**Hand-over after the visit to the drone rental firm**

They hire out aircraft by the day to builders, forest crews and power-line gangs. They need a folding cargo quadcopter that carries 30 kg on a sling. Hirers are trained for one morning, so expect dropped aircraft, hard landings and mud.

What they asked for:
- 30 kg of cargo, and 20 minutes in the air with it. Full thrust at least twice the take-off weight, for gusts.
- No more than 30 kg empty, without packs, so that two people can lift it.
- It flies on packs they already own, two at a time: 66.6 V, 46 Ah, 15 kg each. Each is 250 by 145 mm in plan with 20 mm corners, and its plug faces down from an overhanging head. The packs have their own latch, switch and protection.
- Loaded hover at no more than 10.5 kW, so that their chargers keep up.
- It stands under 0.8 m high without packs, so that one person can set the packs in from above.
- Folded, with propellers left on, it goes into their vans: 3.0 m long, 1.2 m between the wheel arches, 1.4 m high.
- It is spread and folded by hand, without tools. It must not start if an arm is not properly locked.
- Rain and dust: IP64.
- Their yard must be able to change a bent leg or a broken arm within an hour, with hand tools.

Volume is 300 a year. They will pay a price that leaves us a works cost of 7,000 euros without packs.

On our side: we are a metalworking airframe builder. We have no laminating room, so anything in carbon has to arrive finished. Our deburring drum takes only small parts.

---

**Lifting 90 kg on 10.5 kW**

1. **Load cases.** Airframe, packs and cargo at the brief's limits make 90 kg. My parts add up to about 34 kg empty, so I size for 94 kg, or 230 N a rotor in hover. Full thrust is 590 N a rotor. That sizes the arms, hinges and frame.

2. **Propellers 1,390 mm across.** Each sweeps 1.52 m², so 230 N needs 1.8 kW ideally. With about 70% from battery to air that is 2.6 kW a motor. At equal thrust the power rises as the diameter falls: 1,000 mm propellers would take 1.39 times as much, about 14.5 kW in all. They lose on power draw.

3. **Direct-drive motors.** Hover takes about 13.5 N·m at 1,550 rpm. The motor is rated for 15 N·m and gives 40 N·m at the controller's limit. Torque follows thrust, so 590 N needs about 35 N·m. There is no gearbox to wear. We buy the wound stators and magnets, and turn the hub, bell and shaft ourselves.

4. **Bearings.** In fast flight a two-blade propeller tilts its hub by an estimated 50 N·m. The two 6003 bearings stand 24 mm apart, so each sees peaks of about 2.1 kN. The upper one is fixed and takes the lift. The lower one slides, and a 60 N wave washer presses it up from below.

**A ladder with the load in the middle**

5. **Two rails and two cross beams.** A moulded carbon body would be lighter, but we would have to buy it in, with its tooling, against a 7,000 euro aim. I use 6061 box section, 32 × 70 × 2 mm, and 3 mm channels. At each corner four M8 bolts run through beam end and rail into the hinge root, with sleeves that keep the rail from crushing. Opposite arms therefore pull against each other through the beam. At full thrust it sees 590 N × 0.725 m = 428 N·m, about 70 MPa where its walls are milled to 2.6 mm.

6. **Packs hung between the rails.** On top of the rails their bases would stand at 605 mm. In hanging trays they stand at 420 mm, which is easier to load. A tray measures 260 × 155 mm inside. The trays leave a 150 mm gap at the centre, where the sling hangs from four M6 eyes, each carrying 75 N of the weight.

**Arms that pass each other**

7. **Fold axes that lean 6°.** Arms that fold straight down lose at once: the rotor is 824 mm from its pivot, and the pivot is only 575 mm above the floor. Arms on upright axes would meet beside the body. With the lean, front arms rise as they fold and rear arms dip. The tubes then lie parallel, about 35 mm apart.

8. **Carbon tubes, 50 mm outside and 46 mm inside.** At the socket's mouth 590 N × 0.703 m = 415 N·m gives 119 MPa. The same tube in aluminium weighs 640 g against 365 g, or 1.1 kg more on four arms. The tubes arrive ground, cut and drilled.

9. **Pivot.** Full thrust puts about 490 N·m on the hinge. With 41 mm between the middles of the bushes, each carries up to 12 kN on a 12 mm shoulder bolt. Disc springs give the fold about 4 N·m of drag. Pointing straight sideways, an unlatched arm pulls with an estimated 3.8 N·m by its own weight, so it may swing by itself: stiffer disc springs are to be worked out.

**A lock that a beginner can see is shut**

10. **Lever and hooked link.** A threaded collar is cheaper, but half-tight looks the same as tight. Here a spring drops the link behind an eccentric on the lever, which passes dead centre by 8°. A sliding catch then holds the lever. The leaning axis turns thrust into 40 N·m of unfolding or folding moment, and the motor can add 40 N·m. Over about 55 mm that asks 1.45 kN of the link. The stop screws set its preload to 2 kN.

11. **A switch in each arm.** It closes only when the link is fully hooked, and the motors arm only with all four closed. It senses the link and not the lever, so it also closes on a slack link whose lever is still open. If someone swings an arm home with the lever already shut, a notch in the link still catches it.

**Power through a moving joint**

12. **Two boards, tied through the rails.** Hover draws 10.5 kW / 66.6 V = 158 A. Each pack feeds its own board through a slow 200 A fuse, and a lead pair in each rail joins the boards, so one pack can hold the hover for a landing. At worst that is 11.6 kW, or 174 A at 66.6 V and more as the pack runs down; how long a warm fuse carries it is to be tested.

13. **Leads inside the arms.** They cross each hinge in a conduit, and loose turns in the tube pay out the length that folding draws. Clamps beside the boards keep that pull off the plugs.

**Legs that bend before the frame does**

14. **Plain bent tubes on rubber feet.** Sprung legs would add parts and cost. A skid comes off with two M5 bolts and four M4 screws. Its arch keeps the middle off the ground. The feet reach 415 mm fore and aft of the middle. Folding both front arms back carries their motor pods, 3.9 kg each, 1.33 m aft; with tubes and blades that is about 11 kg·m, which moves the centre of mass of 34 kg by 0.33 m. Feet straight under the legs would end at 335 mm, and the aircraft could tip on its tail.

**Making, at 300 a year**

- Rails: sawn and drilled. Trays and decks: laser-cut 5052 sheet, the trays also bent and welded. All are too large for the drum, so a brush breaks their edges by 0.3 mm.
- Hinge roots and sockets: milled 7075, with pocket corners of 3.2 mm radius. One root fits all four corners; the sockets need two hands.
- Stator hubs, bells and shafts: turned.
- Covers and lower shells: moulded ASA, with draft and rounded hollow corners.
- Motor guards: one moulded half serves above and below, eight to an aircraft. One arm rest also serves all four places.
- Skids: 6061 tube bent soft, then aged.
- Bought: blades, arm tubes, stators, magnets, controller boards, bearings and avionics.

**Assembly and service**

1. Bolt hinge roots and beam ends to each rail while a straight driver still reaches.
2. Join the sides with the cross beams; add skids, trays and power boards.
3. Build each motor, mount it on its plate and clamp the plate to the arm.
4. Hang the arms; plug in and clamp their leads while the beams are open.
5. Fit decks, avionics, covers, lower shells and arm rests.
6. Fit the propellers last.

To change an arm, take off the cover and lower shell, at the tail also the deck, free the leads, and draw the pivot bolt and link pin.

**Check against the brief**

- 30 kg cargo: met on torque, 13.5 of 15 N·m. Loaded hover takes an estimated 2.5 to 2.9 kW a motor against a 2.7 kW rating, so the motors' heat is to be tested; if it is too much, they need larger stators.
- Empty mass 30 kg: **missed**, about 34 kg. This is the price of the metal frame. Before release 4 kg, plus what stronger skids add, must come out of frame, hinges and motor pods; a weight list has to show where, and lighter parts may cost more.
- 20 minutes: met in hover by calculation. 80% of 6.1 kWh at 11.6 kW lasts 25 minutes. Flight in wind is to be tested.
- 10.5 kW: to be tested; the estimate spans 10.0 to 11.6 kW. At 90 kg it would span 9.4 to 10.9 kW, so the mass must come down, and the propellers may have to grow.
- Twice the take-off weight: met for seconds at a time, 2,360 N against 922 N.
- Height: met, about 0.71 m against 0.8 m.
- Van: met, about 2.42 × 0.82 × 0.96 m in a space of 3.0 × 1.2 × 1.4 m, folded with propellers on and the latch levers left open. Only friction holds the blades, so each aircraft needs four straps, which have yet to be added to the model: on the road each draws a pair of blades together and ties it back to its arm.
- Packs: their bodies fit, 5 mm clear on each side. Whether plug and head suit our socket is not shown; we must ask the firm for their sizes and pin layout.
- Folding without tools: met. On each side the front arm folds first. On level ground the aircraft stands even with both front arms back and the rear arms out: its centre of mass is then about 0.33 m aft, and its feet reach 0.415 m. Where the ground falls toward its tail by more than about 8° it can still tip, so on a slope fold one side fully before the other.
- No start unlocked: **missed** in one case. A hooked link closes its switch even if the lever was left open, so the hirer must see that all four levers are shut. Before release each arm needs a second switch, in series with the first, that closes only when the catch holds the lever. The catch moves just 3.5 mm, so which switch can tell that surely, and where it sits, is to be worked out.
- IP64: to be tested. Cooling air carries dust and spray to the motor windings; if their insulation fails, the motors need closed housings.
- Mud: to be tested. The latch catch has 0.1 mm of play on each side; if grit jams it, it needs more.
- One-hour repair: to be tested.
- Works cost: not costed; that must be done against the 7,000 euros before release. The sheet and box-section frame, plain skids, shared mouldings and motors built from bought stators serve it. The changes still due to skids, lock switches and weight will add to it. None of them is in the model yet: it still has the plain skids described here, one switch in each arm and an empty mass of about 34 kg.
- Other weak spots: the skids bend at an estimated 0.8 m/s level touchdown, so landings must stay near 0.5 m/s. The brief expects hard ones: **missed**. Before release the skids need more strength or springing, at a cost in mass, yet must still bend before the lightened frame does. Drop tests have to prove both. Bearing life in fast flight and blade flutter above 2,500 rpm are to be tested.

design.py (build123d, millimetres) builds the pieces and their assembly, and ends with product, the parts list, where each made piece names the folder of its shop programs. Its other words: bodies: what moves as one, the first standing still; joins: how the copies of a body hold; joints: a tree, each at 0 in the pose drawn; stops: copies that meet at the end of a range; springs: their two ends; cables: drawn only; order: each copy with the way it comes from, and how far; show: about six seconds of the product at work; carries: the load of its use; yearly: how many are made in a year; spec: the ratings, loads, sizes and flows of such a product; drives: what moves each axis; tools: tool points with their payload; balances: it walks, flies, swims or balances. Part 1 of 4:

FILE: design.py
"""Folding cargo quadcopter, 30 kg payload. The nose points to -y; right means +x."""
import math
from functools import cache

from build123d import *


# ---- Layout
CORNERS = [(1, -1), (-1, -1), (-1, 1), (1, 1)]
ROTOR_X, ROTOR_Y, ARM_Z = 863, 760, 570
ARM_ANGLE = 37.5  # from the cross axis
ARM_REACH = 762  # from the middle of the socket to the rotor
HINGE_LEAN = 6  # the fold axes lean to the nose: front arms rise as they fold, rear arms dip
FOLD = 127
TUBE_D, TUBE_BORE = 50, 46
EDGE_BREAK, SQUARE_EDGE = 0.3, 60  # rails, trays and decks are too large to tumble: a brush breaks their edges that turn by more than so many degrees

# ---- Frame
RAIL_IN, RAIL_OUT, RAIL_END = 150, 182, 332
RAIL_H, RAIL_WALL = 70, 2
RAIL_MID, RAIL_W = (RAIL_IN + RAIL_OUT) / 2, RAIL_OUT - RAIL_IN
RAIL_TOP, RAIL_BOTTOM = ARM_Z + RAIL_H / 2, ARM_Z - RAIL_H / 2
BEAM_Y, BEAM_W, BEAM_H, BEAM_T, END_T = 282, 92, 68, 3, 12  # a channel under each cover, with a block in each end
BEAM_HALF, BEAM_END, BEAM_INSIDE = RAIL_IN - END_T, RAIL_IN - 0.3, BEAM_W - 2 * BEAM_T
SEAT_CUT, SEAT_R, END_PLAY = 0.4, 9.2, 0.1  # each end of the channel is milled to a seat; its block is milled to slide in, and is bonded as it is screwed
SEAT_W, END_FLOOR = BEAM_INSIDE + 2 * SEAT_CUT, BEAM_T - SEAT_CUT
END_W = SEAT_W - END_PLAY
END_SCREW_X, END_SCREW_Y, END_SCREW_Z, END_SCREW_HOLE, END_THREAD = RAIL_IN - END_T / 2, (-15, 0, 15), (8, 18, 52, 62), 5.3, 9  # in the floor, in each wall, the latter measured from the beam's underside; ISO 273 fine
ROOT_BOLTS = [(along, high) for along in (-12, -62) for high in (-15, 15)]  # from the pivot
CABLE_WAY, CABLE_WAY_D = -37, 32
SLEEVE_D, SLEEVE_BORE = 14, 8.5
RIVET_NUT_HOLE, RIVET_NUT_SPOT = 6, (7, 0.5)  # their heads lie flush with the rail
ROOT_DOWELS, DOWEL_D, DOWEL_L, DOWEL_DEEP = [(15, 0), (-76, 0)], 5, 10, 6  # they locate each root on its rail
GUIDE_D, GUIDE_WALL = 8, 1.5  # tubes that lead two of each cover's screws through the beams

# ---- Hinge, in its own frame: u along the arm, v to the side it folds to, w along the pivot
PIVOT = (0, 19)
TONGUE, PARTING, SOCKET_MID = 26, 42, 62
FLANGE_ENDS, FLANGE_T = (44, -84), 8
ROOT_SIDE, ROOT_BORE_D, ROOT_BORE_V = 38, 24, -9
BUSH_D, BUSH_L, BUSH_FLANGE, PIVOT_D = 14, 12, 20, 12
ROOT_FACE, STOP_SCREWS, STOP_THREAD = PARTING - 0.5, [(-23.5, 10.5), (-23.5, -10.5)], 12  # v and w; they set the latch's preload
EAR_IN, EAR_OUT, EAR_R, EAR_HEEL = TONGUE + 1.05, 36, 18, 14
DISC_D, DISC_BORE, DISC_T, DISC_CONE = 20, 10.2, 1.1, 0.1  # as fitted: two discs press 2.8 kN on the bushes' flanges, which gives the fold 4 N m of drag
SOCKET_BACK, SOCKET_FRONT = -33, PIVOT[1] + EAR_R
RIM_FROM, RIM_UP, BLOCK_END = 74, 1.5, 20
SOCKET_D, SOCKET_END, SOCKET_FLOOR, SOCKET_WAY, GLUE_GAP = 60, 59, -14, 44, 0.3  # along the tube, from SOCKET_MID; glass beads in the epoxy keep the gap even
KEY_AT, KEY_D, KEY_L, WAY_CHAMFER = 43, 4, 6, 1  # a pin clocks the tube, and so sets the rotor upright
POCKET_R, LEAD_IN, ROOT_TIP = 3.2, 0.5, (24, 2)  # the root's tip steps down to clear the deck
ROOT_POCKETS = [  # outline, depth
    ([(-47, 35), (-38, 23), (-13, 23), (-8, 35)], 23),
    ([(-36, 20), (-26, 7), (-8, 7), (-13, 20)], 23),
    ([(-24, 4), (-12, -12), (-6, -12), (-6, 4)], 4),
    ([(-3, 4), (-3, -12), (12, -12), (12, 4)], 11),
    ([(-10, -15), (2, -30), (12, -30), (12, -15)], 11),
    ([(15, 4), (15, -12), (39, -12), (39, 4)], 11),
    ([(15, -15), (15, -28), (39, -28), (39, -15)], 9),
    ([(5, -34), (22, -34), (26, -57)], 4),
    ([(12, 35), (14, 7), (39, 7), (39, 19), (32, 35)], TONGUE),
]
SOCKET_LANES = [(-30, -16, 12), (-13, 1, 7), (4, 18, 7), (21, 34, 14)]  # from v, to v, depth in the block
EAR_BAY, BLOCK_BAY, EAR_POCKET, HEEL_POCKET = (16, 40), (45, 71), 3, [(13, -28), (13, 4), (-6, 4)]
FLANK_POCKETS, FLANK_DEPTH = [(-21, -1.5), (1.5, 21)], 8

# ---- Latch: a spring drops the link's hook behind the lever's eccentric drum, and a sliding catch locks the lever.
# Above its seat the hook has a safety notch, as a bonnet lock has: if the arm is swung home with its lever already shut, the notch drops behind the drum and holds it.
# A reed switch in the socket closes only when the link lies fully hooked against it, and the motors arm only with all four closed.
# The stop screws are backed out until the link pulls 2 kN, which takes some 50 N at the lever's tip; thrust and motor torque together ask 1.4 kN.
LEVER_PIN, LINK_PIN, CATCH_PIN = (63, -42), (33, -39), (165, -34.5)
THROW, DRUM_R = (3.5, 0.15), 7.5  # 8 degrees past dead centre
DRUM = (LEVER_PIN[0] + THROW[0], LEVER_PIN[1] + THROW[1])
TAIL_TIP, TAIL_T, TAIL_IN = 114, 2.5, -30.8  # a finger lifts the link by its tails
NOTCH_REACH, NOTCH_RISE, NOTCH_R, TOOTH_R = 34.6, 7.5, 7.6, 0.5  # the safety notch's centre, from the link's pin
TOOTH_ROOM = (68, TAIL_IN + 0.5)  # from here on the socket's back steps in for the notch's tooth
SENSE_U, SENSE_W, MAGNET_D, MAGNET_H = 82, -14, 4, 3  # the link's magnet
REED_FROM, REED_L, REED_W, REED_SLOT = 67, 14, 3, 5.4
REED_HOLE_U, REED_HOLE = 46.5, (4, 14)  # its lead's way into the socket
REED_FLOOR = TOOTH_ROOM[1] + REED_W
LEVER_HALF, DRUM_HALF, LUG_IN, LUG_OUT, LUG_R = 9, 19.2, 19.3, 26, 8
LINK_IN, LINK_OUT, LINK_EYE, LINK_BOW, LINK_BOW_R, LINK_BRIDGE = 9.3, 19, 6.5, (64.5, -44), 16, (43.5, 49.5)
LEVER_SWING, LINK_SWING, CATCH_TRAVEL, CATCH_SLOPE = 65, 22, 3.5, 10
CATCH_HALF, CHANNEL_HALF, CHANNEL_FROM, GUIDE_PIN = 5, 5.1, -76, (-42, -1.5)
STUD_U, STUD_SEAT, STUD_HEAD, STUD_FLAT, CATCH_NOSE = 100, -29.3, -39.3, 9, 102.3
SPRING_D, SPRING_WIRE, SPRING_FITTED, SPRING_FREE, SPRING_COILS = 4.8, 0.6, 14, 17, 10
LINK_SPRING_WIRE, LINK_SPRING_FREE, LINK_SPRING_V, LINK_SPRING_SEAT, SPRING_HOLE = 0.7, 17.5, -47, LINK_BRIDGE[0] + 1, 5.5
LINK_SPRING_FLOOR = LINK_SPRING_SEAT - SPRING_FITTED
CLIP_T = 0.7
LEVER_PIN_SIZES = (6, 2 * LUG_OUT, 11, 5)  # shank, grip, head, groove
LINK_PIN_SIZES = (6, 2 * LINK_OUT, 10, 5)
CATCH_PIN_SIZES = (5, 2 * LEVER_HALF, 8, 4)
PIN_HEAD, PIN_PLAY, PIN_TIP = 2, 0.04, 2.5

# ---- Motor pod: x along the arm from the rotor axis, z from the middle of the tube
CLAMP_AT = (-129, -45, 0)  # the two clamps under the motor take the rotor's tilting moment as a couple
CLAMP_W, CLAMP_T, CLAMP_H, CLAMP_GAP, CLAMP_SCREW = 68, 12, 29, 0.25, 29.5
CAP_R, CAP_EAR = 30, 17
TUBE_TIP, LEAD_AT, LEAD_D = 14, -103, 24
PLATE_T = 6
PLATE_TOP = CLAMP_H + PLATE_T
ESC_FROM, ESC_TO, ESC_W, ESC_H, ESC_WALL = -130, -75, 110, 22, 2.5
FIN_COUNT, FIN_T, FIN_H = 16, 1.6, 8
ESC_SCREWS = [(x, y) for x in (ESC_FROM + 6, ESC_TO - 6) for y in (-49, 49)]
PHASE_Y, PHASE_Z, PHASE_PLUG, PHASE_PIN = (-9, -1, 9), 44, (27, 10), (6, 9)  # the uneven pitch keys the plug
LEAD_WAY, ESC_THREAD = (28, 14.5), 9
GUARD = [(93, 25), (58, 62), (8, 82), (-40, 80), (-74, 54)]
GUARD_WALL, GUARD_BELT, GUARD_SLOPE, GUARD_CORNER = 1.6, 12, 13, 38
VENT_R, GUARD_ARCH = 59, -45
GUARD_ROUND = 1  # in its hollow corners
GUARD_SCREWS = [(VENT_R * math.cos(math.radians(a)), VENT_R * math.sin(math.radians(a))) for a in (0, 120, 240)]
MOTOR_SCREWS = [(x * 23, y * 23) for x, y in CORNERS]
MOTOR_D, MOTOR_TOP = 148, 100
BASE_D, BASE_T, SEAT_D, SEAT_STEP = 140, 3, 100, 103
STATOR_D, STATOR_Z, STATOR_H, SLOTS, POLES = 138, 52, 25, 36, 42
STATOR_TOP = STATOR_Z + STATOR_H
BEARING_BORE, BEARING_D, BEARING_W, BEARING_Z = 17, 35, 10, (47, 71)  # 6003-2RS with C3 clearance
# The upper outer ring is pressed in, between the lip and a circlip, and takes the lift. The lower one slides, and an O-ring keeps it from creeping round.
# Under it a wave washer stands on a second circlip: its 60 N, four times the rotor's weight, pass through both bearings to the lip.
FIXED_SEAT, SLIDING_SEAT = BEARING_D - 0.025, BEARING_D + 0.012  # P7, which grips until it is 60 K warmer, and H7
WAVE_D, WAVE_BORE, WAVE_T, WAVE_H, WAVE_SEAT_T = 34.6, 29, 0.4, 1.7, 2
WAVE_SEAT_Z = BEARING_Z[0] - WAVE_H - WAVE_SEAT_T
CLIP_TOPS, CLIP_GROOVE = (BEARING_Z[1], WAVE_SEAT_Z), 1.6
CREEP_Z, CREEP_CORD, CREEP_GROOVE_D, CREEP_GROOVE_W = BEARING_Z[0] + BEARING_W / 2, 1.5, 37.5, 2
# A dowel in the hub and a keyway in the core clock the phase plug and carry the torque; the controller floats 0.5 on its screws to meet the plug.
STATOR_KEY_ANGLE, STATOR_KEY_D, STATOR_KEY_L, STATOR_KEY_OUT, ESC_HOLE = 45, 3, 8, 1.5, 5
SPOKE_T, SPOKE_WEB, SPOKE_FOOT = 10, 5, 18  # the spokes are thinner above the motor's threads
BEARING_TOP = BEARING_Z[1] + BEARING_W
TOWER_D, LIP_D, LIP_T, CIRCLIP_D, CIRCLIP_T = 42, 30, 2.5, 37, 1.5
RING_Z, RING_H, RING_BORE = 50, 35, 144
RING_SHRINK, RING_PINS, RING_PIN_Z, RING_PIN_D, RING_PIN_L = 0.08, 3, 81, 3, 4  # the ring is shrunk on the bell and pinned
BELL_UNDER, BELL_BORE, BELL_SKIN, BELL_BOSS, BELL_RIBS = 85, 140, 2, 48, 6
VENTS, VENT_Z, VENT_H, VENT_CUT_D, VENT_DEEP = 12, 90, 6, 40, 9  # the cooling air leaves by these slots in the rim
SHAFT_HEAD, SHAFT_HEAD_H, RETAINER_T = 22, 3, 3
SHAFT_BORE, SHAFT_BORE_DEEP = 8, 32
RIM_EDGE, FLUTE_D = 2.5, 13  # the bell's chamfer, and the flutes that divide it between the vents

# ---- Propeller, 1390 across
BLADE_BOLT, HUB_W, HUB_FLOOR, HUB_BLOCK, HUB_BORE = 46, 40, 10, 22, 12
HUB_SCREWS = [(x * 13, y * 13) for x, y in CORNERS]
BLADE_ROOT, BLADE_ROOT_R, WASHER_T, WASHER_D, BLADE_SLEEVE_D, BLADE_PLAY = 14, 19, 1, 36, 12, 0.3
HUB_TOP = HUB_FLOOR + BLADE_ROOT + 2 * WASHER_T + BLADE_PLAY
HUB_SEAT, CAP_T, CAP_BOSS, CAP_BOSS_D = 20, 5.5, 1, 28
ORING_R, ORING_CORD, GROOVE_W, GROOVE_H = 11.25, 2.5, 3.2, 1.7  # squeezed 20%, it gives each blade its friction
BLADE_Z = MOTOR_TOP + HUB_FLOOR + WASHER_T + BLADE_ROOT / 2
BLADE_PAD, BLADE_RAMP = (27, 22, 34), (34, 22.7, 48)  # where the flat root's flanks end, its half width there, and its nose; the same for the ramp that blends it into the shank
BLADE_SWING = 96.5
BLADE = [  # from the bolt: span, leading edge, trailing edge, thickness, twist
    (24, 19, 20, 12.5, 0), (49, 25, 29, 12, 4), (74, 29, 39, 11.5, 11), (99, 32, 49, 11, 18), (124, 35, 54, 10.5, 21),
    (174, 36, 50, 9.5, 21), (274, 37, 41, 7.8, 16.5), (399, 37, 29, 6, 13), (474, 37, 23, 5, 11.5), (549, 36, 20, 4, 10.5),
    (599, 32, 18, 3.4, 9.5), (624, 26, 18, 3, 9), (649, 18, 17, 2.5, 9)]
BLADE_SHANK = 100  # the oval shank runs out this far into the aerofoil
BLADE_STEP, BLADE_EDGE, BLADE_CAMBER = 25, 0.9, 0.035
BLADE_CONE = 1.2  # the blades rise to their tips, so that their pull eases the bending at the root

# ---- Landing gear
SKID_D, SKID_WALL, SKID_BEND = 30, 1.5, 60
LEG_X, LEG_Y, TRACK, FOOT_D = 182, 296, 283, 48
SKID_HALF = [(LEG_X, LEG_Y, RAIL_BOTTOM - 5), (LEG_X, LEG_Y, 462), (250, 498, 130), (TRACK, 472, FOOT_D / 2), (TRACK, 231, FOOT_D / 2), (259, 113, 143)]
FOOT_Y, FOOT_L, FOOT_BORE, FOOT_GROOVES = 374, 82, SKID_D - 0.4, (-14, 14)  # so far out that it stands with both front arms folded back
BRACE_Y, BRACE_D, BRACE_WALL, BRACE_SHORT = 188, 22, 1.5, 18
TEE_WALL, TEE_RUN, TEE_BRANCH, TEE_BOSS, TEE_SCREWS, TEE_GAP = 3, 22, 42, 19, (0, 32), 0.3
BRACKET_T, BRACKET_H, BRACKET_POST, BRACKET_PIN = 8, 45, 37, 27
BRACKET_STEP = (16, 4.5)  # from here outward its top steps down, under the socket's ear
BRACKET_BOLTS, NUT_PLATE_T = (-22, 22), 6  # along the rail from each leg, and from the middle for the cargo eyes
PLATE_SCREWS, PLATE_SCREW_ROOM = (-9, 9), (6.5, 2.2)  # they keep each nut plate in its rail, and their heads lie in the leg bracket
EYE_NUT_HOLE, EYE_NUT_SPOT = 9, (10.5, 0.5)  # the cargo eyes' rivet nuts, set from outside

# ---- Battery trays and arm rests
TRAY_W, TRAY_FROM, TRAY_TO, TRAY_FLOOR, TRAY_RIM, TRAY_T, TRAY_CORNER = 265, 75, 234, 418, 600, 1.5, 20
WALL_T, FLANGE_RELIEF, SIDE_SLOT, SIDE_SLOT_Y = 2.5, 6, (100, 25), 143  # the wall and its flanges carry the pack at 5 g
TRAY_FLANGE, TRAY_FLANGE_TO, TRAY_SCREW_X, TRAY_SCREW_Y = 167, 178, 157, (96, 127, 158)
SLOT_X, SLOT_L, FLOOR_SLOT, WALL_SLOT = 60, 82, 17, 15
FLOOR_SLOT_Y, WALL_SLOT_Z = (104, 139, 174, 209), (455, 495, 535, 575)
REST_Y, REST_W, REST_WALL, REST_FLARE, REST_SCREW_X, REST_SCREW_Y, REST_FOOT = 146, 32, 7.5, 7.5, 175, 7, 6
REST_THROAT = 43  # the tube snaps through it, and stays when the aircraft lies on its side

# ---- Covers: heights count from the rim. A facet is two points on it and its lean from upright.
DECK_T, GASKET_T, GASKET_W, SQUEEZE = 1.5, 3, 6, 1  # foam
SEAL_T, SEAL_SQUEEZE = 1, 0.2  # rubber, under each battery socket
DECK_TOP = RAIL_TOP + DECK_T
RIM_Z = DECK_TOP + GASKET_T - SQUEEZE
COVER_WALL, TUB_WALL, TUB_H, DRAFT, SIDE = 2.5, 2, 70, 3, 188
COVER_ROUND, TUB_ROUND = COVER_WALL / 2, TUB_WALL / 2  # in the shells' hollow corners, against cracks
CREASE, NOSE_CREASES, TAIL_CREASES = 40, (35, 50), (25, 40)  # degrees: a corner is rounded if it turns by more; for the covers inside, and outside
GASKET_MARGIN = 0.6  # the gaskets stand back from the covers' side walls, clear of the gates
COVER_HOLE = 4.8  # for the covers' M4 screws, ISO 273 coarse, which takes the mouldings' scatter
NOSE_PLAN = [(44, -515), (69, -492), (166, -458), (SIDE, -423), (SIDE, -191), (146, -191), (146, -226), (138, -TRAY_TO)]
TAIL_PLAN = [(131, TRAY_TO), (139, 226), (139, 181), (SIDE, 181), (SIDE, 344), (149, 374), (96, 374), (92, 370)]
SOCKET_Y, WELL_FLOOR = 267, 18  # the rear bay is the front one turned half round, so either takes either pack
SOCKET_FLANGE = (92, 45, 9)
SOCKET_WINDOW, SOCKET_SCREWS = (60, 28), [(x * 38, y * 15) for x, y in CORNERS]
ANTENNA = (162, 267)
BEAM_SCREW = (115, 247)
NOSE_SCREWS = [(165, -348), (120, -450)]
TAIL_SCREWS = [(128, 350)]
DECK_SCREW_Y = (205, 320)
CAMERA_Y, CAMERA_SCREWS, CAMERA_LEAD = -474, [(-9, -467), (9, -467)], (0, -478)
DECK_LEAD, GROMMET_D = (0, -455), 12  # the grommet for the leads of camera and aerials
BRACKET_EARS = (22, -513)

# ---- Electrics
BUS_T, SUPPLY_T, STANDOFF_D = 3, 1.6, 4.2
CLINCH = {3: (4.2, 6.3, 1.5), 4: (5.4, 7.9, 2)}  # hole, body, height
BUS_SIZE, BUS_SCREWS, BUS_STANDOFF = (150, 80), [(x * 41, y * 34) for x, y in CORNERS], 10
BUS_Z = RAIL_BOTTOM + BUS_STANDOFF
POWER_X, MOTOR_POLES, TIE_POLES = 55, (-8, -24), (8, 24)  # y of plus and minus, at both ends of the board
POWER_D, POWER_PEG, POWER_REACH, POWER_HOLE, PEG_HOLE = 12, 11, 33, 6.5, 2.5
BATTERY_PADS, PACK_PLUG_D, PACK_PLUG_H, BATTERY_HOLE = [(14, -6), (-14, -6)], 16, 22, 8.5  # plus, minus
FUSE_PADS, FUSE_HOLE, FUSE_SEAT, FUSE_TAB, FUSE_WASHER = [(25.4, 17), (-25.4, 17)], 8.5, 8, 1.5, 1.6  # a MEGA fuse
PLUG_ROW, FEED_PLUGS = 35, [(14, -34), (-14, -34)]
MOTOR_PLUGS, BACKUP_PLUG = [(-60, PLUG_ROW), (60, PLUG_ROW)], (7, PLUG_ROW)
CAN_PLUGS = TIE_PLUG, PINS_PLUG, UNIT_PLUG = [(x, PLUG_ROW) for x in (-28, -12.5, 27)]  # to the other board, the pack's pins, the avionics
GRIP_X, GRIP_T, GRIP_L, GRIP_H, GRIP_SQUEEZE = 93, 8, 62, 10, 0.5  # a clamp at each end of the bus boards takes the leads' pull off the plugs
POWER_LEAD, SIGNAL_LEAD, POWER_Z = 6.5, 4, BUS_T + POWER_D / 2 + 1
GRIP_BOLTS, GRIP_HOLE, GRIP_SOCKET, GRIP_BASE_H = (-16, 16), 3.4, 4.5, BUS_STANDOFF + POWER_Z - BEAM_T
GRIP_SCREWS = [(side * GRIP_X, y) for side in (1, -1) for y in GRIP_BOLTS]
SUPPLY_AT, SUPPLY_SIZE, SUPPLY_STANDOFF = (106, -377), (76, 72), 8
SUPPLY_SCREWS, SUPPLY_FEEDS = [(x * 33, y * 31) for x, y in CORNERS], [(-15, 30), (7, 30)]
PILOT_PLUGS, RADIO_PLUG = [(-15, -31), (2, -31)], (21, -31)
SUPPLY_Z = RAIL_TOP + SUPPLY_STANDOFF
PLUG_PITCH, PLUG_H, FEED_PITCH, FEED_H, FEED_HOLE = 2.5, 10, 3.96, 16.5, 1.7  # JST XA, JST VH
CONDUIT_D = 18.5
PILOT_Y, DAMPERS, DAMPER_H = -375, [(x * 40, y * 30) for x, y in CORNERS], 15
RADIO_AT, RADIO_EARS, RECEIVER_AT, RECEIVER_EARS = (-108, -378), 40, (0, 317), 41
COMPASS_AT, COMPASS_EARS = (0, -496), 20  # in the tip of the nose, far from the power leads
AERIAL, AERIAL_L, AERIAL_STUD = (85, -400), 200, 10  # they hang under the nose, and their tips radiate from below the trays

LOW = (Align.CENTER, Align.CENTER, Align.MIN)
HIGH = (Align.CENTER, Align.CENTER, Align.MAX)
FLIP = Rot(180, 0, 0)
PITCH = {3: 0.5, 4: 0.7, 5: 0.8, 6: 1, 8: 1.25, 10: 1.5}


# ---- Frames that the pieces share
def turned(point, degrees, about=(0, 0)):
    c, s = math.cos(math.radians(degrees)), math.sin(math.radians(degrees))
    x, y = point[0] - about[0], point[1] - about[1]
    return (about[0] + c * x - s * y, about[1] + s * x + c * y)


def both(half):
    """A whole outline from its +x half."""
    return [*half, *((-x, y) for x, y in reversed(half))]


def paired(points):
    return [(side * x, y) for x, y in points for side in (1, -1)]


def pod(sx, sy):
    return Location((sx * ROTOR_X, sy * ROTOR_Y, ARM_Z), (0, 0, math.degrees(math.atan2(sy * math.sin(math.radians(ARM_ANGLE)), sx * math.cos(math.radians(ARM_ANGLE))))))


FOLD_AXIS = Vector(0, *turned((0, 1), HINGE_LEAN))


def hinge(sx, sy):
    arm = Plane(pod(sx, sy))
    u = (arm.x_dir - FOLD_AXIS * arm.x_dir.dot(FOLD_AXIS)).normalized()
    return Plane(arm.origin - arm.x_dir * ARM_REACH - u * SOCKET_MID, u, FOLD_AXIS * (-sx * sy)).location


def spot(place, *point):
    """A point of that frame, in the product."""
    return tuple(Plane(place).from_local_coords(point))


def way(place, *direction):
    return tuple(Vector(spot(place, *direction)) - place.position)


PIVOT_AT = Vector(spot(hinge(1, -1), *PIVOT, 0))
ARM_RISE = math.degrees(math.asin(math.sin(math.radians(ARM_ANGLE)) * math.sin(math.radians(HINGE_LEAN))))
FLANGE_TURN = math.degrees(math.acos(way(hinge(1, -1), 1, 0, 0)[0]))
FLANGE = Location((*PIVOT, 0), (0, 0, FLANGE_TURN))  # x across the rail, y along it
FLANGE_X = RAIL_OUT - PIVOT_AT.X


def on_flange(x, y):
    return spot(FLANGE, x, y, 0)[:2]


def on_rail(along, high, sy=-1):
    """y and height over the arms of a point on a root's flange."""
    y, z = turned((along, high), HINGE_LEAN)
    return (-sy * (PIVOT_AT.Y + y), -sy * (PIVOT_AT.Z - ARM_Z + z))


def on_catch(along, across):
    return turned((CATCH_PIN[0] + along, CATCH_PIN[1] + across), CATCH_SLOPE, CATCH_PIN)


def tube_axis(hand):
    """The socket's bore: z runs out along the tube."""
    rise = math.radians(hand * ARM_RISE)
    return Plane((SOCKET_MID, 0, 0), (0, 1, 0), (math.cos(rise), 0, math.sin(rise)))


# ---- Features
def hole(points, *steps, plane=Plane.XY, lead=0):
    """Holes down from the plane at each point; a step is (diameter, depth), and lead chamfers the mouth."""
    with Locations(*(plane.location * Pos(*p) for p in points)):
        for d, depth in steps:
            Cylinder(d / 2, depth, align=HIGH, mode=Mode.SUBTRACT)
        if lead:
            Cone(steps[0][0] / 2 - 0.2, steps[0][0] / 2 + lead, lead + 0.2, align=HIGH, mode=Mode.SUBTRACT)


def through(points, d, half):
    """Holes from z = half to -half, chamfered at both mouths."""
    hole(points, (d, 2 * half), plane=Plane.XY.offset(half), lead=LEAD_IN)
    hole([(x, -y) for x, y in points], (d, half), plane=Plane(FLIP).offset(half), lead=LEAD_IN)


def blend(sketch, points, radius):
    """Rounds the corners of a sketch that lie nearest to these points."""
    fillet([sketch.vertices().sort_by_distance((*p, 0))[0] for p in points], radius)


def tapped(d, depth):
    return (d, depth), (round(d - PITCH[d], 1), depth + 2 * PITCH[d])


def rounded(points, radius):
    with BuildSketch() as shape:
        Polygon(*points, align=None)
        fillet(shape.vertices(), radius)
    return shape.sketch


def prism(shape, start, end, mode=Mode.ADD, plane=Plane.XY):
    extrude(plane.offset(start) * shape, amount=end - start, dir=plane.z_dir, mode=mode)


def revolved(profile, corners=(), radius=0):
    """A solid about z from (radius, z) corners, of which some may be rounded."""
    with BuildPart() as part:
        with BuildSketch(Plane.XZ) as section:
            Polygon(*profile, align=None)
            if corners:
                fillet([v for v in section.vertices() if any(math.dist((v.X, v.Y), p) < 0.01 for p in corners)], radius)
        revolve(axis=Axis.Z)
    return part.part


def ring(outer, bore, length, edge=0.3):
    r, b = outer / 2, bore / 2
    return [(b, 0), (r - edge, 0), (r, edge), (r, length - edge), (r - edge, length), (b, length)]


def creases(part, turn):
    """The edges where a body's skin turns by more than that: ridges if it is positive, valleys if it is negative."""
    beside, found = {}, []
    for face in part.faces():
        for edge in face.edges():
            beside.setdefault(edge, []).append((face.normal_at(edge @ 0.5), edge % 0.5))
    for edge, faces in beside.items():
        if len(faces) == 2:
            (first, along), (second, _) = faces
            if first.get_angle(second) > abs(turn) and first.cross(second).dot(along) * turn > 0:
                found.append(edge)
    return found


def break_edges(part):
    chamfer(creases(part.part, SQUARE_EDGE), EDGE_BREAK)


def mirrored(part, plane):
    with BuildPart() as other:
        add(mirror(part, plane, mode=Mode.PRIVATE))
    return other.part


# ---- Covers
def facet(p, q, lean):
    """The plane through p and q that faces to the right of them and leans in from upright."""
    along = (Vector(q) - Vector(p)).normalized()
    out = along.cross(Vector(0, 0, 1)).normalized()
    return Plane(p, z_dir=out * math.cos(math.radians(lean)) + out.cross(along) * math.sin(math.radians(lean)))


def sides(plan, lean=DRAFT, z=0):
    return [((*p, z), (*q, z), lean) for p, q in zip(plan, plan[1:] + plan[:1])]


def twin(p, q, lean):
    return [(p, q, lean), ((-q[0], *q[1:]), (-p[0], *p[1:]), lean)]


def across(y, z, lean, facing=1):
    """A facet across the body that faces the tail (1) or the nose (-1); at a lean of 90 it is level."""
    return ((facing, y, z), (-facing, y, z), lean)


def block(facets, inset, edge, floor=-12):
    """A body between facets, each moved in by inset, with rounded edges."""
    with BuildPart() as body:
        with Locations((0, 0, floor)):
            Box(600, 1400, 140, align=LOW)
        for face in facets:
            split(bisect_by=facet(*face).offset(-inset), keep=Keep.BOTTOM)
        if edge > inset:
            fillet([e for e in body.edges() if floor + 0.1 < e.center().Z < floor + 139.9], max(edge - inset, COVER_ROUND))
    return body.part


def trimmed(part):
    return split(part, Plane.XY, Keep.TOP, mode=Mode.PRIVATE)


def ease(skin, inset, ridge, valley):
    """Rounds what become a cover's hollow corners: the ridges of its room, and the valleys of its outside."""
    if inset in (0, COVER_WALL):
        fillet([edge for edge in creases(skin.part, ridge if inset else -valley) if (edge @ 0.5).Z > -5], COVER_ROUND)


def coves(skin):
    """Rounds the valleys that run straight across the middle of a cover."""
    profile = section(skin.part, Plane.YZ, mode=Mode.PRIVATE).face()
    for edge in creases(skin.part, -CREASE):
        if abs((middle := edge @ 0.5).X) < 0.01 and middle.Z > 0:
            cove = profile.fillet_2d(COVER_ROUND, profile.vertices().sort_by_distance(middle)[:1]) & Sphere(COVER_ROUND, mode=Mode.PRIVATE).moved(Pos(middle))
            extrude(cove, amount=edge.length / 2 - COVER_WALL, both=True)


def roots(part, screws, inner, outer):
    """The hollow corners of the bosses or wells at these screws, between two radii."""
    return [edge for edge in creases(part, -CREASE) if any(inner < math.dist(p, tuple(edge @ 0.5)[:2]) < outer for p in screws)]


@cache
def nose_skin(inset):
    wings = [*sides(both([(66, -493), *NOSE_PLAN[2:5]])), across(-290, 42, 95), across(-191, 10, 72), *twin((187, -450, 7), (187, -290, 21), 47),
             *twin((166, -458, 14), (SIDE, -423, 13), 40), *twin((66, -493, 12), (166, -458, 14), 45), across(-493, 12, 45, -1)]
    ridge = [*sides(both([NOSE_PLAN[0], (72, -489), (135, -400), (135, -275)])), across(-318, 57, 97), across(-288, 42, 62), across(-515, 18, 35, -1),
             *twin((70, -467, 26), (93, -290, 42), 58), *twin((44, -515, 9), (72, -489, 9), 35)]
    spine = [across(-349, 63, 97.5), across(-319, 56, 56), across(-493, 35, 40, -1), *twin((36, -495, 36), (61, -324, 56), 54), *twin((41, -512, 9), (69, -486, 9), 35)]
    crest = [across(-352, 67, 99.5), across(-346, 63, 50), across(-470, 42, 45, -1), *twin((19, -470, 46), (36, -349, 63), 45)]
    horn = [across(-252, 47, 95.5), across(-246, 30, 20), across(-306, 38, 60, -1), ((164, -300, 40), (176, -250, 34), 24), ((132, -250, 34), (144, -300, 40), 24)]
    bay = sides(both([NOSE_PLAN[7], NOSE_PLAN[6], (146, -150)]), -DRAFT)
    floor = WELL_FLOOR
    well = [*sides(both([(61, -294), (78, -220)]), -25, floor), across(0, floor, -90)]
    apron = [*sides(both([(62, -268), (132, -238), (132, -200)]), -20, floor), across(0, floor, -90)]
    scoop = [((130, -440, 25), (130, -360, 32), -74), ((130, -360, 32), (130, -440, 25), -84), across(-360, 32, -78), across(-440, 25, -70, -1)]
    with BuildPart() as skin:
        add(block(wings, inset, 7))
        add(one := block(scoop, -inset, -inset), mode=Mode.SUBTRACT)
        add(mirrored(one, Plane.YZ), mode=Mode.SUBTRACT)
        add(block(ridge, inset, 7))
        add(block(spine, inset, 7, 18))
        add(block(crest, inset, 3, 40))
        if not inset:
            fillet(skin.edges(Select.NEW), COVER_ROUND)
        add(one := block(horn, inset, 3, 20))
        add(mirrored(one, Plane.YZ))
        add(block(bay, -inset, 4), mode=Mode.SUBTRACT)
        add(block(well, -inset, 5), mode=Mode.SUBTRACT)
        add(block(apron, -inset, 5), mode=Mode.SUBTRACT)
        ease(skin, inset, *NOSE_CREASES)
        if not inset:
            coves(skin)
    return skin.part


@cache
def tail_skin(inset):
    hood = [*sides(both([TAIL_PLAN[3], TAIL_PLAN[4], (154, 370)])), across(297, 46, 90), across(370, 6, 61), across(181, 6, 32, -1), across(200, 36, 62, -1),
            *twin((SIDE, 344, 7), (154, 370, 7), 47), *twin((187, 181, 40), (187, 344, 40), 45)]
    pad = [across(374, 0, DRAFT), across(374, 9, 63.5), across(300, 40, 50, -1), ((94, 374, 0), (90, 300, 36), 25), ((147, 300, 30), (149, 374, 0), 12)]
    bay = sides(both([(139, 150), TAIL_PLAN[1], TAIL_PLAN[0]]), -DRAFT)
    floor = WELL_FLOOR
    well = [*sides(both([(74, 200), (70, 293)]), -16, floor), across(0, floor, -90)]
    apron = [*sides(both([(130, 200), (130, 240), (72, 268)]), -35, floor), across(0, floor, -90)]
    ramp = [*sides(both([(133, 200), (133, 340)]), -12, floor), across(240, floor - 1, -63)]
    sill = [*sides(both([(128, 220), (128, 340)]), -10, floor), across(TRAY_TO, 10, -48)]
    seat = [(0, 30), (22 - inset, 30), (20.5 - inset, 53 - inset), (14.5 - inset, 55 - inset), (13 - inset, 72 - inset), (11 - inset, 74 - inset), (0, 74 - inset)]
    with BuildPart() as skin:
        add(block(hood, inset, 6))
        add(block(pad, inset, 3))
        for cutter in (bay, well, apron, ramp, sill):
            add(block(cutter, -inset, 4, -40), mode=Mode.SUBTRACT)
        ease(skin, inset, *TAIL_CREASES)
        boss = revolved(seat, seat[2:6] if inset else seat[3:4], COVER_ROUND)
        with Locations(ANTENNA):
            add(boss, rotation=(0, 0, 90))
        split(bisect_by=Plane.YZ)
        mirror(about=Plane.YZ)
    return skin.part


def cover_screws(sy):
    return paired([*(NOSE_SCREWS if sy < 0 else TAIL_SCREWS), (BEAM_SCREW[0], sy * BEAM_SCREW[1])])


def cover(skin, sy):
    foot = SQUEEZE - GASKET_T
    with BuildPart() as bosses:  # they stand on the deck and limit the gasket's squeeze
        with Locations(*((*p, foot) for p in cover_screws(sy))):
            Cone(4.4, 5.4, 60, rotation=(0, 0, 90), align=LOW)
        add(skin(COVER_WALL / 2), mode=Mode.INTERSECT)
    with BuildPart() as cores:
        with Locations(*((*p, foot) for p in cover_screws(sy))):
            Cylinder(2.5, 7, align=LOW)
            Cone(2.4, 1.3, 60, align=LOW)
        add(skin(COVER_WALL), mode=Mode.INTERSECT)
    shell = trimmed(skin(0))
    with BuildPart() as part:
        add(shell)
        add(skin(COVER_WALL), mode=Mode.SUBTRACT)
        add(bosses.part)
        fillet(roots(part.part, cover_screws(sy), 4, 6), COVER_ROUND)
        add(cores.part, mode=Mode.SUBTRACT)
        prism(socket_window(), -COVER_WALL - 1, 1, Mode.SUBTRACT, Plane((0, sy * SOCKET_Y, WELL_FLOOR)))
    return part.part


def make_nose_cover():
    return cover(nose_skin, -1)


def make_tail_cover():
    return cover(tail_skin, 1)


def tub_skin(bodies, screws, inset):
    """A lower shell, upside down."""
    well = revolved([(0, TUB_WALL - inset - inset / 10), (5 + inset, TUB_WALL - inset - inset / 10), (8 + inset, TUB_H + 5), (0, TUB_H + 5)])
    with BuildPart() as skin:
        for facets in bodies:
            add(block(facets, inset, 5))
        with Locations(*paired(screws)):
            add(well, mode=Mode.SUBTRACT)
    return skin.part


@cache
def nose_tub_skin(inset):
    back = -RAIL_END - 1
    walls = sides(both([(66, -493), *NOSE_PLAN[2:4], (SIDE, back)]), 8)
    belly = [*walls[:3], across(back, 0, 2), *walls[4:], across(back, TUB_H - 1, 90), *twin((184, -423, 30), (184, back, 30), 45)]
    chin = [*sides(both([NOSE_PLAN[0], (72, -489), (72, -420)]), 14), across(back, TUB_H, 90)]
    return tub_skin([belly, chin], NOSE_SCREWS, inset)


@cache
def tail_tub_skin(inset):
    front = RAIL_END + 1
    return tub_skin([[*sides(both([(SIDE, front), (SIDE, 344), (154, 370)]), 1.5), across(front, TUB_H, 90)]], TAIL_SCREWS, inset)


def tub(skin, screws, floor_holes=()):
    shell = trimmed(skin(0))
    with BuildPart() as part:
        add(shell)
        add(skin(TUB_WALL), mode=Mode.SUBTRACT)
        fillet(roots(part.part, paired(screws), 4, 11), TUB_ROUND)
        if valleys := creases(part.part, -CREASE):
            fillet(valleys, TUB_ROUND)
        hole(paired(screws), (COVER_HOLE, 5), plane=Plane.XY.offset(TUB_WALL + 1))
        for point, d in floor_holes:
            hole([point], (d, 5), plane=Plane.XY.offset(TUB_H + 1))
    return part.part


def make_nose_tub():
    return tub(nose_tub_skin, NOSE_SCREWS, [*((p, 3.4) for p in CAMERA_SCREWS), (CAMERA_LEAD, 8), *((p, 8.5) for p in paired([AERIAL]))])


def make_tail_tub():
    return tub(tail_tub_skin, TAIL_SCREWS)


def deck_outline(sy):
    return rounded(both(NOSE_PLAN if sy < 0 else TAIL_PLAN), 3)


def deck_holes(sy):
    """Clearance holes, as (points, diameter)."""
    holes = [(cover_screws(sy), COVER_HOLE), (paired([(RAIL_MID, sy * y) for y in DECK_SCREW_Y]), 4.5)]
    return [*holes, (paired([ANTENNA]), 4.5) if sy > 0 else ([DECK_LEAD], GROMMET_D)]


RADIO_SCREWS = [(RADIO_AT[0] + s * RADIO_EARS, RADIO_AT[1]) for s in (1, -1)]
COMPASS_SCREWS = [(COMPASS_AT[0] + s * COMPASS_EARS, COMPASS_AT[1]) for s in (1, -1)]
RECEIVER_SCREWS = [(RECEIVER_AT[0] + s * RECEIVER_EARS, RECEIVER_AT[1]) for s in (1, -1)]
DAMPER_STUDS = [(x, PILOT_Y + y) for x, y in DAMPERS]


def deck_seats(sy):
    """Holes for self-clinching nuts and standoffs, as (points, diameter)."""
    if sy > 0:
        return [(RECEIVER_SCREWS, CLINCH[3][0])]
    return [(RADIO_SCREWS + COMPASS_SCREWS, CLINCH[3][0]), (DAMPER_STUDS, CLINCH[4][0]), ([(SUPPLY_AT[0] + x, SUPPLY_AT[1] + y) for x, y in SUPPLY_SCREWS], STANDOFF_D)]


def deck(sy, centre, window):
    """Its window opens into the cross beam."""
    with BuildPart() as part:
        prism(deck_outline(sy), 0, DECK_T)
        with BuildSketch():
            with Locations((0, centre)):
                RectangleRounded(*window, 8)
        extrude(amount=DECK_T, mode=Mode.SUBTRACT)
        break_edges(part)
        for points, d in deck_holes(sy) + deck_seats(sy):
            hole(points, (d, DECK_T), plane=Plane.XY.offset(DECK_T))
    return part.part


def make_nose_deck():
    return deck(-1, -BEAM_Y, (204, 74))


def make_tail_deck():
    return deck(1, 273, (204, 56))


def gasket(outline, margin=0):
    with BuildPart() as part:
        with BuildSketch():
            add(offset(outline, -margin, mode=Mode.PRIVATE) if margin else outline)
            add(offset(outline, -GASKET_W, mode=Mode.PRIVATE), mode=Mode.SUBTRACT)
        extrude(amount=GASKET_T)
    return part.part


def make_nose_gasket():
    return gasket(deck_outline(-1), GASKET_MARGIN)


def make_tail_gasket():
    return gasket(deck_outline(1), GASKET_MARGIN)


def make_beam_gasket():
    return gasket(rounded([(x * BEAM_END, y * BEAM_W / 2) for x, y in CORNERS], 1))


def socket_window():
    with BuildSketch() as window:
        RectangleRounded(*SOCKET_WINDOW, 5)
        with Locations(*SOCKET_SCREWS):
            Circle(1.7)
    return window.sketch


def make_socket_seal():
    with BuildPart() as part:
        with BuildSketch():
            RectangleRounded(*SOCKET_FLANGE)
        extrude(amount=SEAL_T)
        prism(socket_window(), 0, SEAL_T, Mode.SUBTRACT)
    return part.part


def make_damper_plate():
    with BuildPart() as part:
        prism(rounded([(1.2 * x, 1.3 * y) for x, y in DAMPERS], 8), 0, DECK_T)
        hole(DAMPERS, (4.5, DECK_T), plane=Plane.XY.offset(DECK_T))
    return part.part


def make_camera_bracket():
    ear_x, ear_y = BRACKET_EARS
    with BuildPart() as part:
        with BuildSketch():
            with Locations((0, (ear_y + CAMERA_Y + 14) / 2)):
                RectangleRounded(28, CAMERA_Y + 14 - ear_y, 3)
            with Locations((0, ear_y)):
                SlotCenterToCenter(2 * ear_x, 11)
            with Locations(*paired([BRACKET_EARS]), CAMERA_LEAD):
                Circle(2.5, mode=Mode.SUBTRACT)
            with Locations(*CAMERA_SCREWS):
                Circle(1.7, mode=Mode.SUBTRACT)
        extrude(amount=-DECK_T)
    return part.part


# ---- Frame
def rail_nuts():
    """The right rail's rivet nuts as (x, y), on top and underneath."""
    ends = [(TRAY_SCREW_X, y) for y in TRAY_SCREW_Y] + [(RAIL_MID, y) for y in DECK_SCREW_Y]
    rest = [(REST_SCREW_X, REST_Y + s * REST_SCREW_Y) for s in (1, -1)]
    return [(x, s * y) for x, y in ends for s in (1, -1)] + rest + [ANTENNA], [(x, -y) for x, y in rest]


RAIL_BOLTS, RAIL_KEEPS = ([(RAIL_MID, leg + y) for leg in (-LEG_Y, LEG_Y) for y in row] for row in (BRACKET_BOLTS, PLATE_SCREWS))
RAIL_EYES = [(RAIL_MID, y) for y in BRACKET_BOLTS]
RAIL_DOWELS, DOWEL_HOLE = [on_rail(*p, sy) for sy in (1, -1) for p in ROOT_DOWELS], DOWEL_D + 0.1


def make_right_rail():
    top, under = Plane.XY.offset(RAIL_H / 2), Plane(FLIP).offset(RAIL_H / 2)
    bolts = [on_rail(*p, sy) for p in ROOT_BOLTS for sy in (1, -1)]
    with BuildPart() as part:
        with BuildSketch(Plane.XZ):
            with Locations((RAIL_MID, 0)):
                Rectangle(RAIL_W, RAIL_H)
                Rectangle(RAIL_W - 2 * RAIL_WALL, RAIL_H - 2 * RAIL_WALL, mode=Mode.SUBTRACT)
        extrude(amount=RAIL_END, both=True)
        hole([on_rail(CABLE_WAY, 0, sy) for sy in (1, -1)], (CABLE_WAY_D, RAIL_W), plane=Plane.YZ.offset(RAIL_OUT))
        break_edges(part)
        hole(bolts, (SLEEVE_BORE, RAIL_WALL), plane=Plane.YZ.offset(RAIL_OUT))
        hole(RAIL_DOWELS, (DOWEL_HOLE, RAIL_WALL), plane=Plane.YZ.offset(RAIL_OUT))
        hole(bolts, (SLEEVE_D, RAIL_WALL), plane=Plane.YZ.offset(RAIL_IN + RAIL_WALL))
        hole(rail_nuts()[0], RIVET_NUT_SPOT, (RIVET_NUT_HOLE, RAIL_WALL), plane=top)
        hole([(x, -y) for x, y in rail_nuts()[1]], RIVET_NUT_SPOT, (RIVET_NUT_HOLE, RAIL_WALL), plane=under)
        hole(RAIL_BOLTS, (6.6, RAIL_WALL), plane=under)
        hole(RAIL_KEEPS, (3.4, RAIL_WALL), plane=under)
        hole(RAIL_EYES, EYE_NUT_SPOT, (EYE_NUT_HOLE, RAIL_WALL), plane=under)
    return part.part


def make_left_rail():
    return mirrored(make_right_rail(), Plane.YZ)


CRUSH_SLEEVE = ring(SLEEVE_D - 0.1, SLEEVE_BORE, RAIL_W - RAIL_WALL)


def make_crush_sleeve():
    return revolved(CRUSH_SLEEVE)


BEAM_SECTION = both([(BEAM_W / 2, 0), (BEAM_W / 2, BEAM_H), (BEAM_INSIDE / 2, BEAM_H), (BEAM_INSIDE / 2, BEAM_T)])
FLOOR_SCREWS, WALL_SCREWS = (paired([(END_SCREW_X, v) for v in row]) for row in (END_SCREW_Y, END_SCREW_Z))

BEAM_HOLES = [(BUS_SCREWS + GRIP_SCREWS, STANDOFF_D), (paired([(BEAM_SCREW[0], BEAM_Y - BEAM_SCREW[1])]), GUIDE_D + 0.2)]


def beam_seat(side):
    """The plan of the seat at one end, with the cutter's run-out."""
    return rounded([(side * x, y * SEAT_W / 2) for x, y in ((BEAM_HALF - SEAT_R, -1), (2 * RAIL_IN, -1), (2 * RAIL_IN, 1), (BEAM_HALF - SEAT_R, 1))[::side]], SEAT_R)


def make_cross_beam():
    with BuildPart() as part:
        with BuildSketch(Plane.YZ):
            Polygon(*BEAM_SECTION, align=None)
        extrude(amount=BEAM_END, both=True)
        for side in (1, -1):
            prism(beam_seat(side), END_FLOOR, BEAM_H, Mode.SUBTRACT)
        for points, d in [*BEAM_HOLES, (FLOOR_SCREWS, END_SCREW_HOLE)]:
            hole(points, (d, BEAM_T), plane=Plane.XY.offset(BEAM_T))
        hole(WALL_SCREWS, (END_SCREW_HOLE, BEAM_W), plane=Plane.XZ.offset(BEAM_W / 2))
    return part.part


def make_screw_guide():
    with BuildPart() as part:
        Cylinder(GUIDE_D / 2, RAIL_H, align=LOW)
        Cylinder(GUIDE_D / 2 - GUIDE_WALL, RAIL_H, align=LOW, mode=Mode.SUBTRACT)
    return part.part


def end_holes(sy):
    """The root bolts' holes and the cables' way in a beam end, as (points, diameter)."""
    ways = ((ROOT_BOLTS, SLEEVE_BORE), ([(CABLE_WAY, 0)], CABLE_WAY_D))
    return [([(y - sy * BEAM_Y, z + RAIL_H / 2) for y, z in (on_rail(*p, sy) for p in points)], d) for points, d in ways]


def beam_end(sy):
    """y runs along the rail, z up from the beam's underside."""
    with BuildPart() as part:
        with Locations((0, 0, END_FLOOR)):
            Box(END_T, END_W, BEAM_H - END_FLOOR, align=LOW)
        chamfer(part.edges().filter_by(Axis.Z) + part.edges().filter_by(Axis.Y).group_by(Axis.Z)[0], LEAD_IN)
        for points, d in end_holes(sy):
            hole(points, (d, END_T), plane=Plane.YZ.offset(END_T / 2))
        hole([(0, y) for y in END_SCREW_Y], *tapped(5, END_THREAD), plane=Plane(FLIP).offset(-END_FLOOR))
        for wall in (Plane.XZ, Plane.XZ.rotated((0, 0, 180))):
            hole([(0, z) for z in END_SCREW_Z], *tapped(5, END_THREAD), plane=wall.offset(END_W / 2))
    return part.part


def make_front_beam_end():
    return beam_end(-1)


def make_rear_beam_end():
    return beam_end(1)


NUT_PLATE_HOLES = {6: [(0, y) for y in BRACKET_BOLTS], 3: [(0, y) for y in PLATE_SCREWS]}  # by thread


def make_nut_plate():
    with BuildPart() as part:
        with BuildSketch():
            SlotCenterToCenter(BRACKET_BOLTS[1] - BRACKET_BOLTS[0], 18, rotation=90)
        extrude(amount=NUT_PLATE_T)
        for d, points in NUT_PLATE_HOLES.items():
            hole(points, (d, NUT_PLATE_T), plane=Plane.XY.offset(NUT_PLATE_T))
    return part.part


# ---- Trays and arm rests
def make_tray_floor():
    with BuildPart() as part:
        with BuildSketch(Plane.YZ) as section:
            Polygon((TRAY_FROM, TRAY_FLOOR), (TRAY_TO, TRAY_FLOOR), (TRAY_TO, TRAY_FLOOR + TRAY_T), (TRAY_FROM + TRAY_T, TRAY_FLOOR + TRAY_T),
                    (TRAY_FROM + TRAY_T, TRAY_RIM), (TRAY_FROM, TRAY_RIM), align=None)
            fillet(section.vertices().sort_by_distance((TRAY_FROM + TRAY_T, TRAY_FLOOR + TRAY_T, 0))[0], TRAY_T)
            fillet(section.vertices().sort_by_distance((TRAY_FROM, TRAY_FLOOR, 0))[0], 2 * TRAY_T)
        extrude(amount=TRAY_W / 2, both=True)
        fillet(part.edges().filter_by(Axis.Z).group_by(Axis.Y)[-1], TRAY_CORNER + WALL_T)
        with BuildSketch(Plane.XY.offset(TRAY_FLOOR)):
            with Locations(*paired([(SLOT_X, y) for y in FLOOR_SLOT_Y])):
                SlotOverall(SLOT_L, FLOOR_SLOT)
        extrude(amount=TRAY_T, mode=Mode.SUBTRACT)
        prism(wall_slots(), -TRAY_FROM - TRAY_T, -TRAY_FROM, Mode.SUBTRACT, Plane.XZ)
        break_edges(part)
    return part.part


def wall_slots():
    with BuildSketch() as slots:
        with Locations(*paired([(SLOT_X, z) for z in WALL_SLOT_Z])):
            SlotOverall(SLOT_L, WALL_SLOT)
    return slots.sketch


TRAY_RELIEF, TRAY_FLANGE_R = 2, 5


def make_tray_wall():
    half, front, foot = TRAY_W / 2, TRAY_FROM + TRAY_T, TRAY_FLOOR + TRAY_T
    with BuildPart() as flange:
        with BuildSketch(Plane.XZ.offset(-front)) as section:
            Polygon((half - WALL_T, TRAY_RIM), (half, TRAY_RIM), (half, RAIL_TOP), (TRAY_FLANGE, RAIL_TOP), (TRAY_FLANGE, RAIL_TOP + WALL_T), (half - WALL_T, RAIL_TOP + WALL_T), align=None)
            fillet(section.vertices().sort_by_distance((half, RAIL_TOP, 0))[0], WALL_T)
            fillet(section.vertices().sort_by_distance((half - WALL_T, RAIL_TOP + WALL_T, 0))[0], 2 * WALL_T)
        extrude(amount=front - TRAY_FLANGE_TO)
        fillet(flange.edges().filter_by(Axis.Z).group_by(Axis.X)[-1], TRAY_FLANGE_R)
        hole([(TRAY_SCREW_X, y) for y in TRAY_SCREW_Y], (4.5, WALL_T), plane=Plane.XY.offset(RAIL_TOP + WALL_T))
    with BuildPart() as part:
        with BuildSketch(Plane.XY.offset(foot)) as plan:
            Polygon(*both([(half - WALL_T, TRAY_TO - WALL_T), (half - WALL_T, front), (half, front), (half, TRAY_TO)]), align=None)
            fillet(plan.vertices().group_by(Axis.Y)[1], TRAY_CORNER)
            fillet(plan.vertices().group_by(Axis.Y)[-1], TRAY_CORNER + WALL_T)
        extrude(amount=TRAY_RIM - foot)
        chamfer(part.edges().filter_by(Axis.X).group_by(Axis.Y)[0].group_by(Axis.Z)[0], TRAY_RELIEF)  # clears the floor's bend
        prism(wall_slots(), -TRAY_TO, WALL_T - TRAY_TO, Mode.SUBTRACT, Plane.XZ)
        with BuildSketch(Plane.YZ):
            with Locations(*((SIDE_SLOT_Y, z) for z in WALL_SLOT_Z[:-1])):
                SlotOverall(*SIDE_SLOT)
            with Locations((TRAY_FLANGE_TO + FLANGE_RELIEF / 2, TRAY_RIM)):  # the flange leaves the wall in a round relief
                Circle(FLANGE_RELIEF / 2)
        extrude(amount=half, both=True, mode=Mode.SUBTRACT)
        add(flange.part)
        add(mirrored(flange.part, Plane.YZ))
        break_edges(part)
    return part.part


def rest_seat():
    """x and z of the folded front arm where it crosses the rest."""
    fold = hinge(1, -1) * Location((*PIVOT, 0), (0, 0, FOLD)) * Pos(-PIVOT[0], -PIVOT[1], 0) * tube_axis(1).location
    start, along = fold.position, Vector(way(fold, 0, 0, 1))
    centre = start + along * ((REST_Y - start.Y) / along.Y)
    return centre.X, centre.Z


def make_arm_rest():
    """A clip whose seat and throat flare both ways, to take the sloping tube."""
    x, z = rest_seat()
    seat, half, heel = TUBE_D / 2 + 0.4, REST_W / 2, TRAY_FLANGE + 2
    x, outer, flare = x + 0.4, seat + REST_WALL, half * math.tan(math.radians(REST_FLARE))
    with BuildSketch() as outline:
        Polygon((heel, RAIL_TOP), (RAIL_OUT, RAIL_TOP), (RAIL_OUT, 588), (187, 588), (x - 9, z - outer + 2), (x - 16, z + outer - 6), (194, z + 6), (183, RAIL_TOP + REST_FOOT), (heel, RAIL_TOP + REST_FOOT), align=None)
        with Locations((x, z)):
            Circle(outer)
    rim = [turned((x + outer - 0.5, z), a, (x, z)) for a in (243, 227, 211, 204, 180, 150)]
    pockets = [[(186, 592), *rim[:3], (186, 608)], [(188, 613), *rim[3:], (197, z + 3)]]

    def throat(y):
        lip = REST_THROAT / 2 + flare * abs(y) / half
        return Face(Wire.make_polygon([(x + out, y, z + high) for high, out in both([(lip, 0), (lip, 14), (lip + 4, 21), (lip + 4, 40)])]))

    bore = revolved([(0, -half), (seat + flare, -half), (seat, 0), (seat + flare, half), (0, half)])
    with BuildPart() as part:
        prism(outline.sketch, -half, half, plane=Plane.XZ)
        with Locations(Location((x, 0, z), (90, 0, 0))):
            add(bore, mode=Mode.SUBTRACT)
        loft([throat(y) for y in (-half, 0, half)], ruled=True, mode=Mode.SUBTRACT)
        for corners in pockets:
            prism(rounded(corners, 1), 2, half, Mode.SUBTRACT, Plane.XZ)
            prism(rounded(corners, 1), -half, -2, Mode.SUBTRACT, Plane.XZ)
        hole([(REST_SCREW_X, s * REST_SCREW_Y) for s in (1, -1)], (4.5, REST_FOOT), plane=Plane.XY.offset(RAIL_TOP + REST_FOOT))
    return part.part


# ---- Landing gear
SKID = [Vector(x, -y, z) for x, y, z in SKID_HALF] + [Vector(p) for p in reversed(SKID_HALF)]
SKID_PINS = [(LEG_X, s * LEG_Y, RAIL_BOTTOM - BRACKET_PIN) for s in (1, -1)]


def tee(sx, sy):
    """Where the brace meets the skid: x runs in along the brace."""
    low, high = (Vector(sx * x, sy * y, z) for x, y, z in SKID_HALF[4:])
    centre = high + (low - high) * ((sy * BRACE_Y - high.Y) / (low.Y - high.Y))
    return Plane(centre, (-sx, 0, 0), Vector(-sx, 0, 0).cross(low - high)).location


TEE_SKEW = (Vector(SKID_HALF[4]) - Vector(SKID_HALF[5])).get_angle(Vector(-1, 0, 0))
BRACE_HALF = round(tee(1, 1).position.X - BRACE_SHORT)
BRACE_HOLE = tee(1, 1).position.X - TEE_SCREWS[1]


def make_skid():
    with BuildLine() as path:
        start = SKID[0]
        for before, corner, after in zip(SKID, SKID[1:], SKID[2:]):
            into, out = (corner - before).normalized(), (after - corner).normalized()
            cut = SKID_BEND * math.tan(math.radians(into.get_angle(out)) / 2)
            Line(start, corner - into * cut)
            TangentArc(corner - into * cut, start := corner + out * cut, tangent=into)
        Line(start, SKID[-1])
    with BuildPart() as part:
        with BuildSketch(Plane(SKID[0])):
            Circle(SKID_D / 2)
            Circle(SKID_D / 2 - SKID_WALL, mode=Mode.SUBTRACT)
        sweep(path=path.wire())
        with Locations(*(Location(p, (90, 0, 0)) for p in SKID_PINS)):
            Cylinder(2.6, SKID_D + 2, mode=Mode.SUBTRACT)
        with Locations(tee(1, 1), tee(1, -1)):
            Cylinder(2.1, SKID_D + 2, mode=Mode.SUBTRACT)
    return part.part


def make_brace():
    with BuildPart() as part:
        with BuildSketch(Plane.YZ):
            Circle(BRACE_D / 2)
            Circle(BRACE_D / 2 - BRACE_WALL, mode=Mode.SUBTRACT)
        extrude(amount=BRACE_HALF, both=True)
        hole(paired([(BRACE_HOLE, 0)]), (4.2, BRACE_D), plane=Plane.XY.offset(BRACE_D / 2))
    return part.part


def make_upper_tee():
    run = Plane((0, 0, 0), (0, 0, 1), (*turned((1, 0), TEE_SKEW), 0))
    with BuildPart() as part:
        with Locations(run):
            Cylinder(SKID_D / 2 + TEE_WALL, 2 * TEE_RUN)
        with Locations(Plane.YZ):
            Cylinder(BRACE_D / 2 + TEE_WALL, TEE_BRANCH, align=LOW)
        with Locations(*((x, 0, 0) for x in TEE_SCREWS)):
            Cone(5.4, 4.8, TEE_BOSS, align=LOW)
        with Locations(run):
            Cylinder(SKID_D / 2, 2 * TEE_RUN, mode=Mode.SUBTRACT)
        with Locations(Plane.YZ):
            Cylinder(BRACE_D / 2, TEE_BRANCH, align=LOW, mode=Mode.SUBTRACT)
        hole([(x, 0) for x in TEE_SCREWS], (4.4, TEE_BOSS), plane=Plane.XY.offset(TEE_BOSS))
        split(bisect_by=Plane.XY.offset(TEE_GAP))
        for end in (run.z_dir * TEE_RUN, run.z_dir * -TEE_RUN, Vector(TEE_BRANCH, 0, 0)):  # draft
            split(bisect_by=Plane(end, z_dir=end.normalized() + Vector(0, 0, math.tan(math.radians(1.5)))), keep=Keep.BOTTOM)
    return part.part


def make_lower_tee():
    return mirrored(make_upper_tee(), Plane.XY)


def make_foot():
    r, bore, half = FOOT_D / 2, FOOT_BORE / 2, FOOT_L / 2
    grooves = [p for z in FOOT_GROOVES for p in ((r, z - 3), (r - 3, z - 1.5), (r - 3, z + 1.5), (r, z + 3))]
    return revolved([(bore, -half), (r - 2.5, -half), (r, 2.5 - half), *grooves, (r, half - 2.5), (r - 2.5, half), (bore, half)])


BRACKET_HOLES, BRACKET_ROOMS = ([(RAIL_MID - LEG_X, y) for y in row] for row in (BRACKET_BOLTS, PLATE_SCREWS))
BRACKET_SEAT = RAIL_BOTTOM - SKID_HALF[0][2]
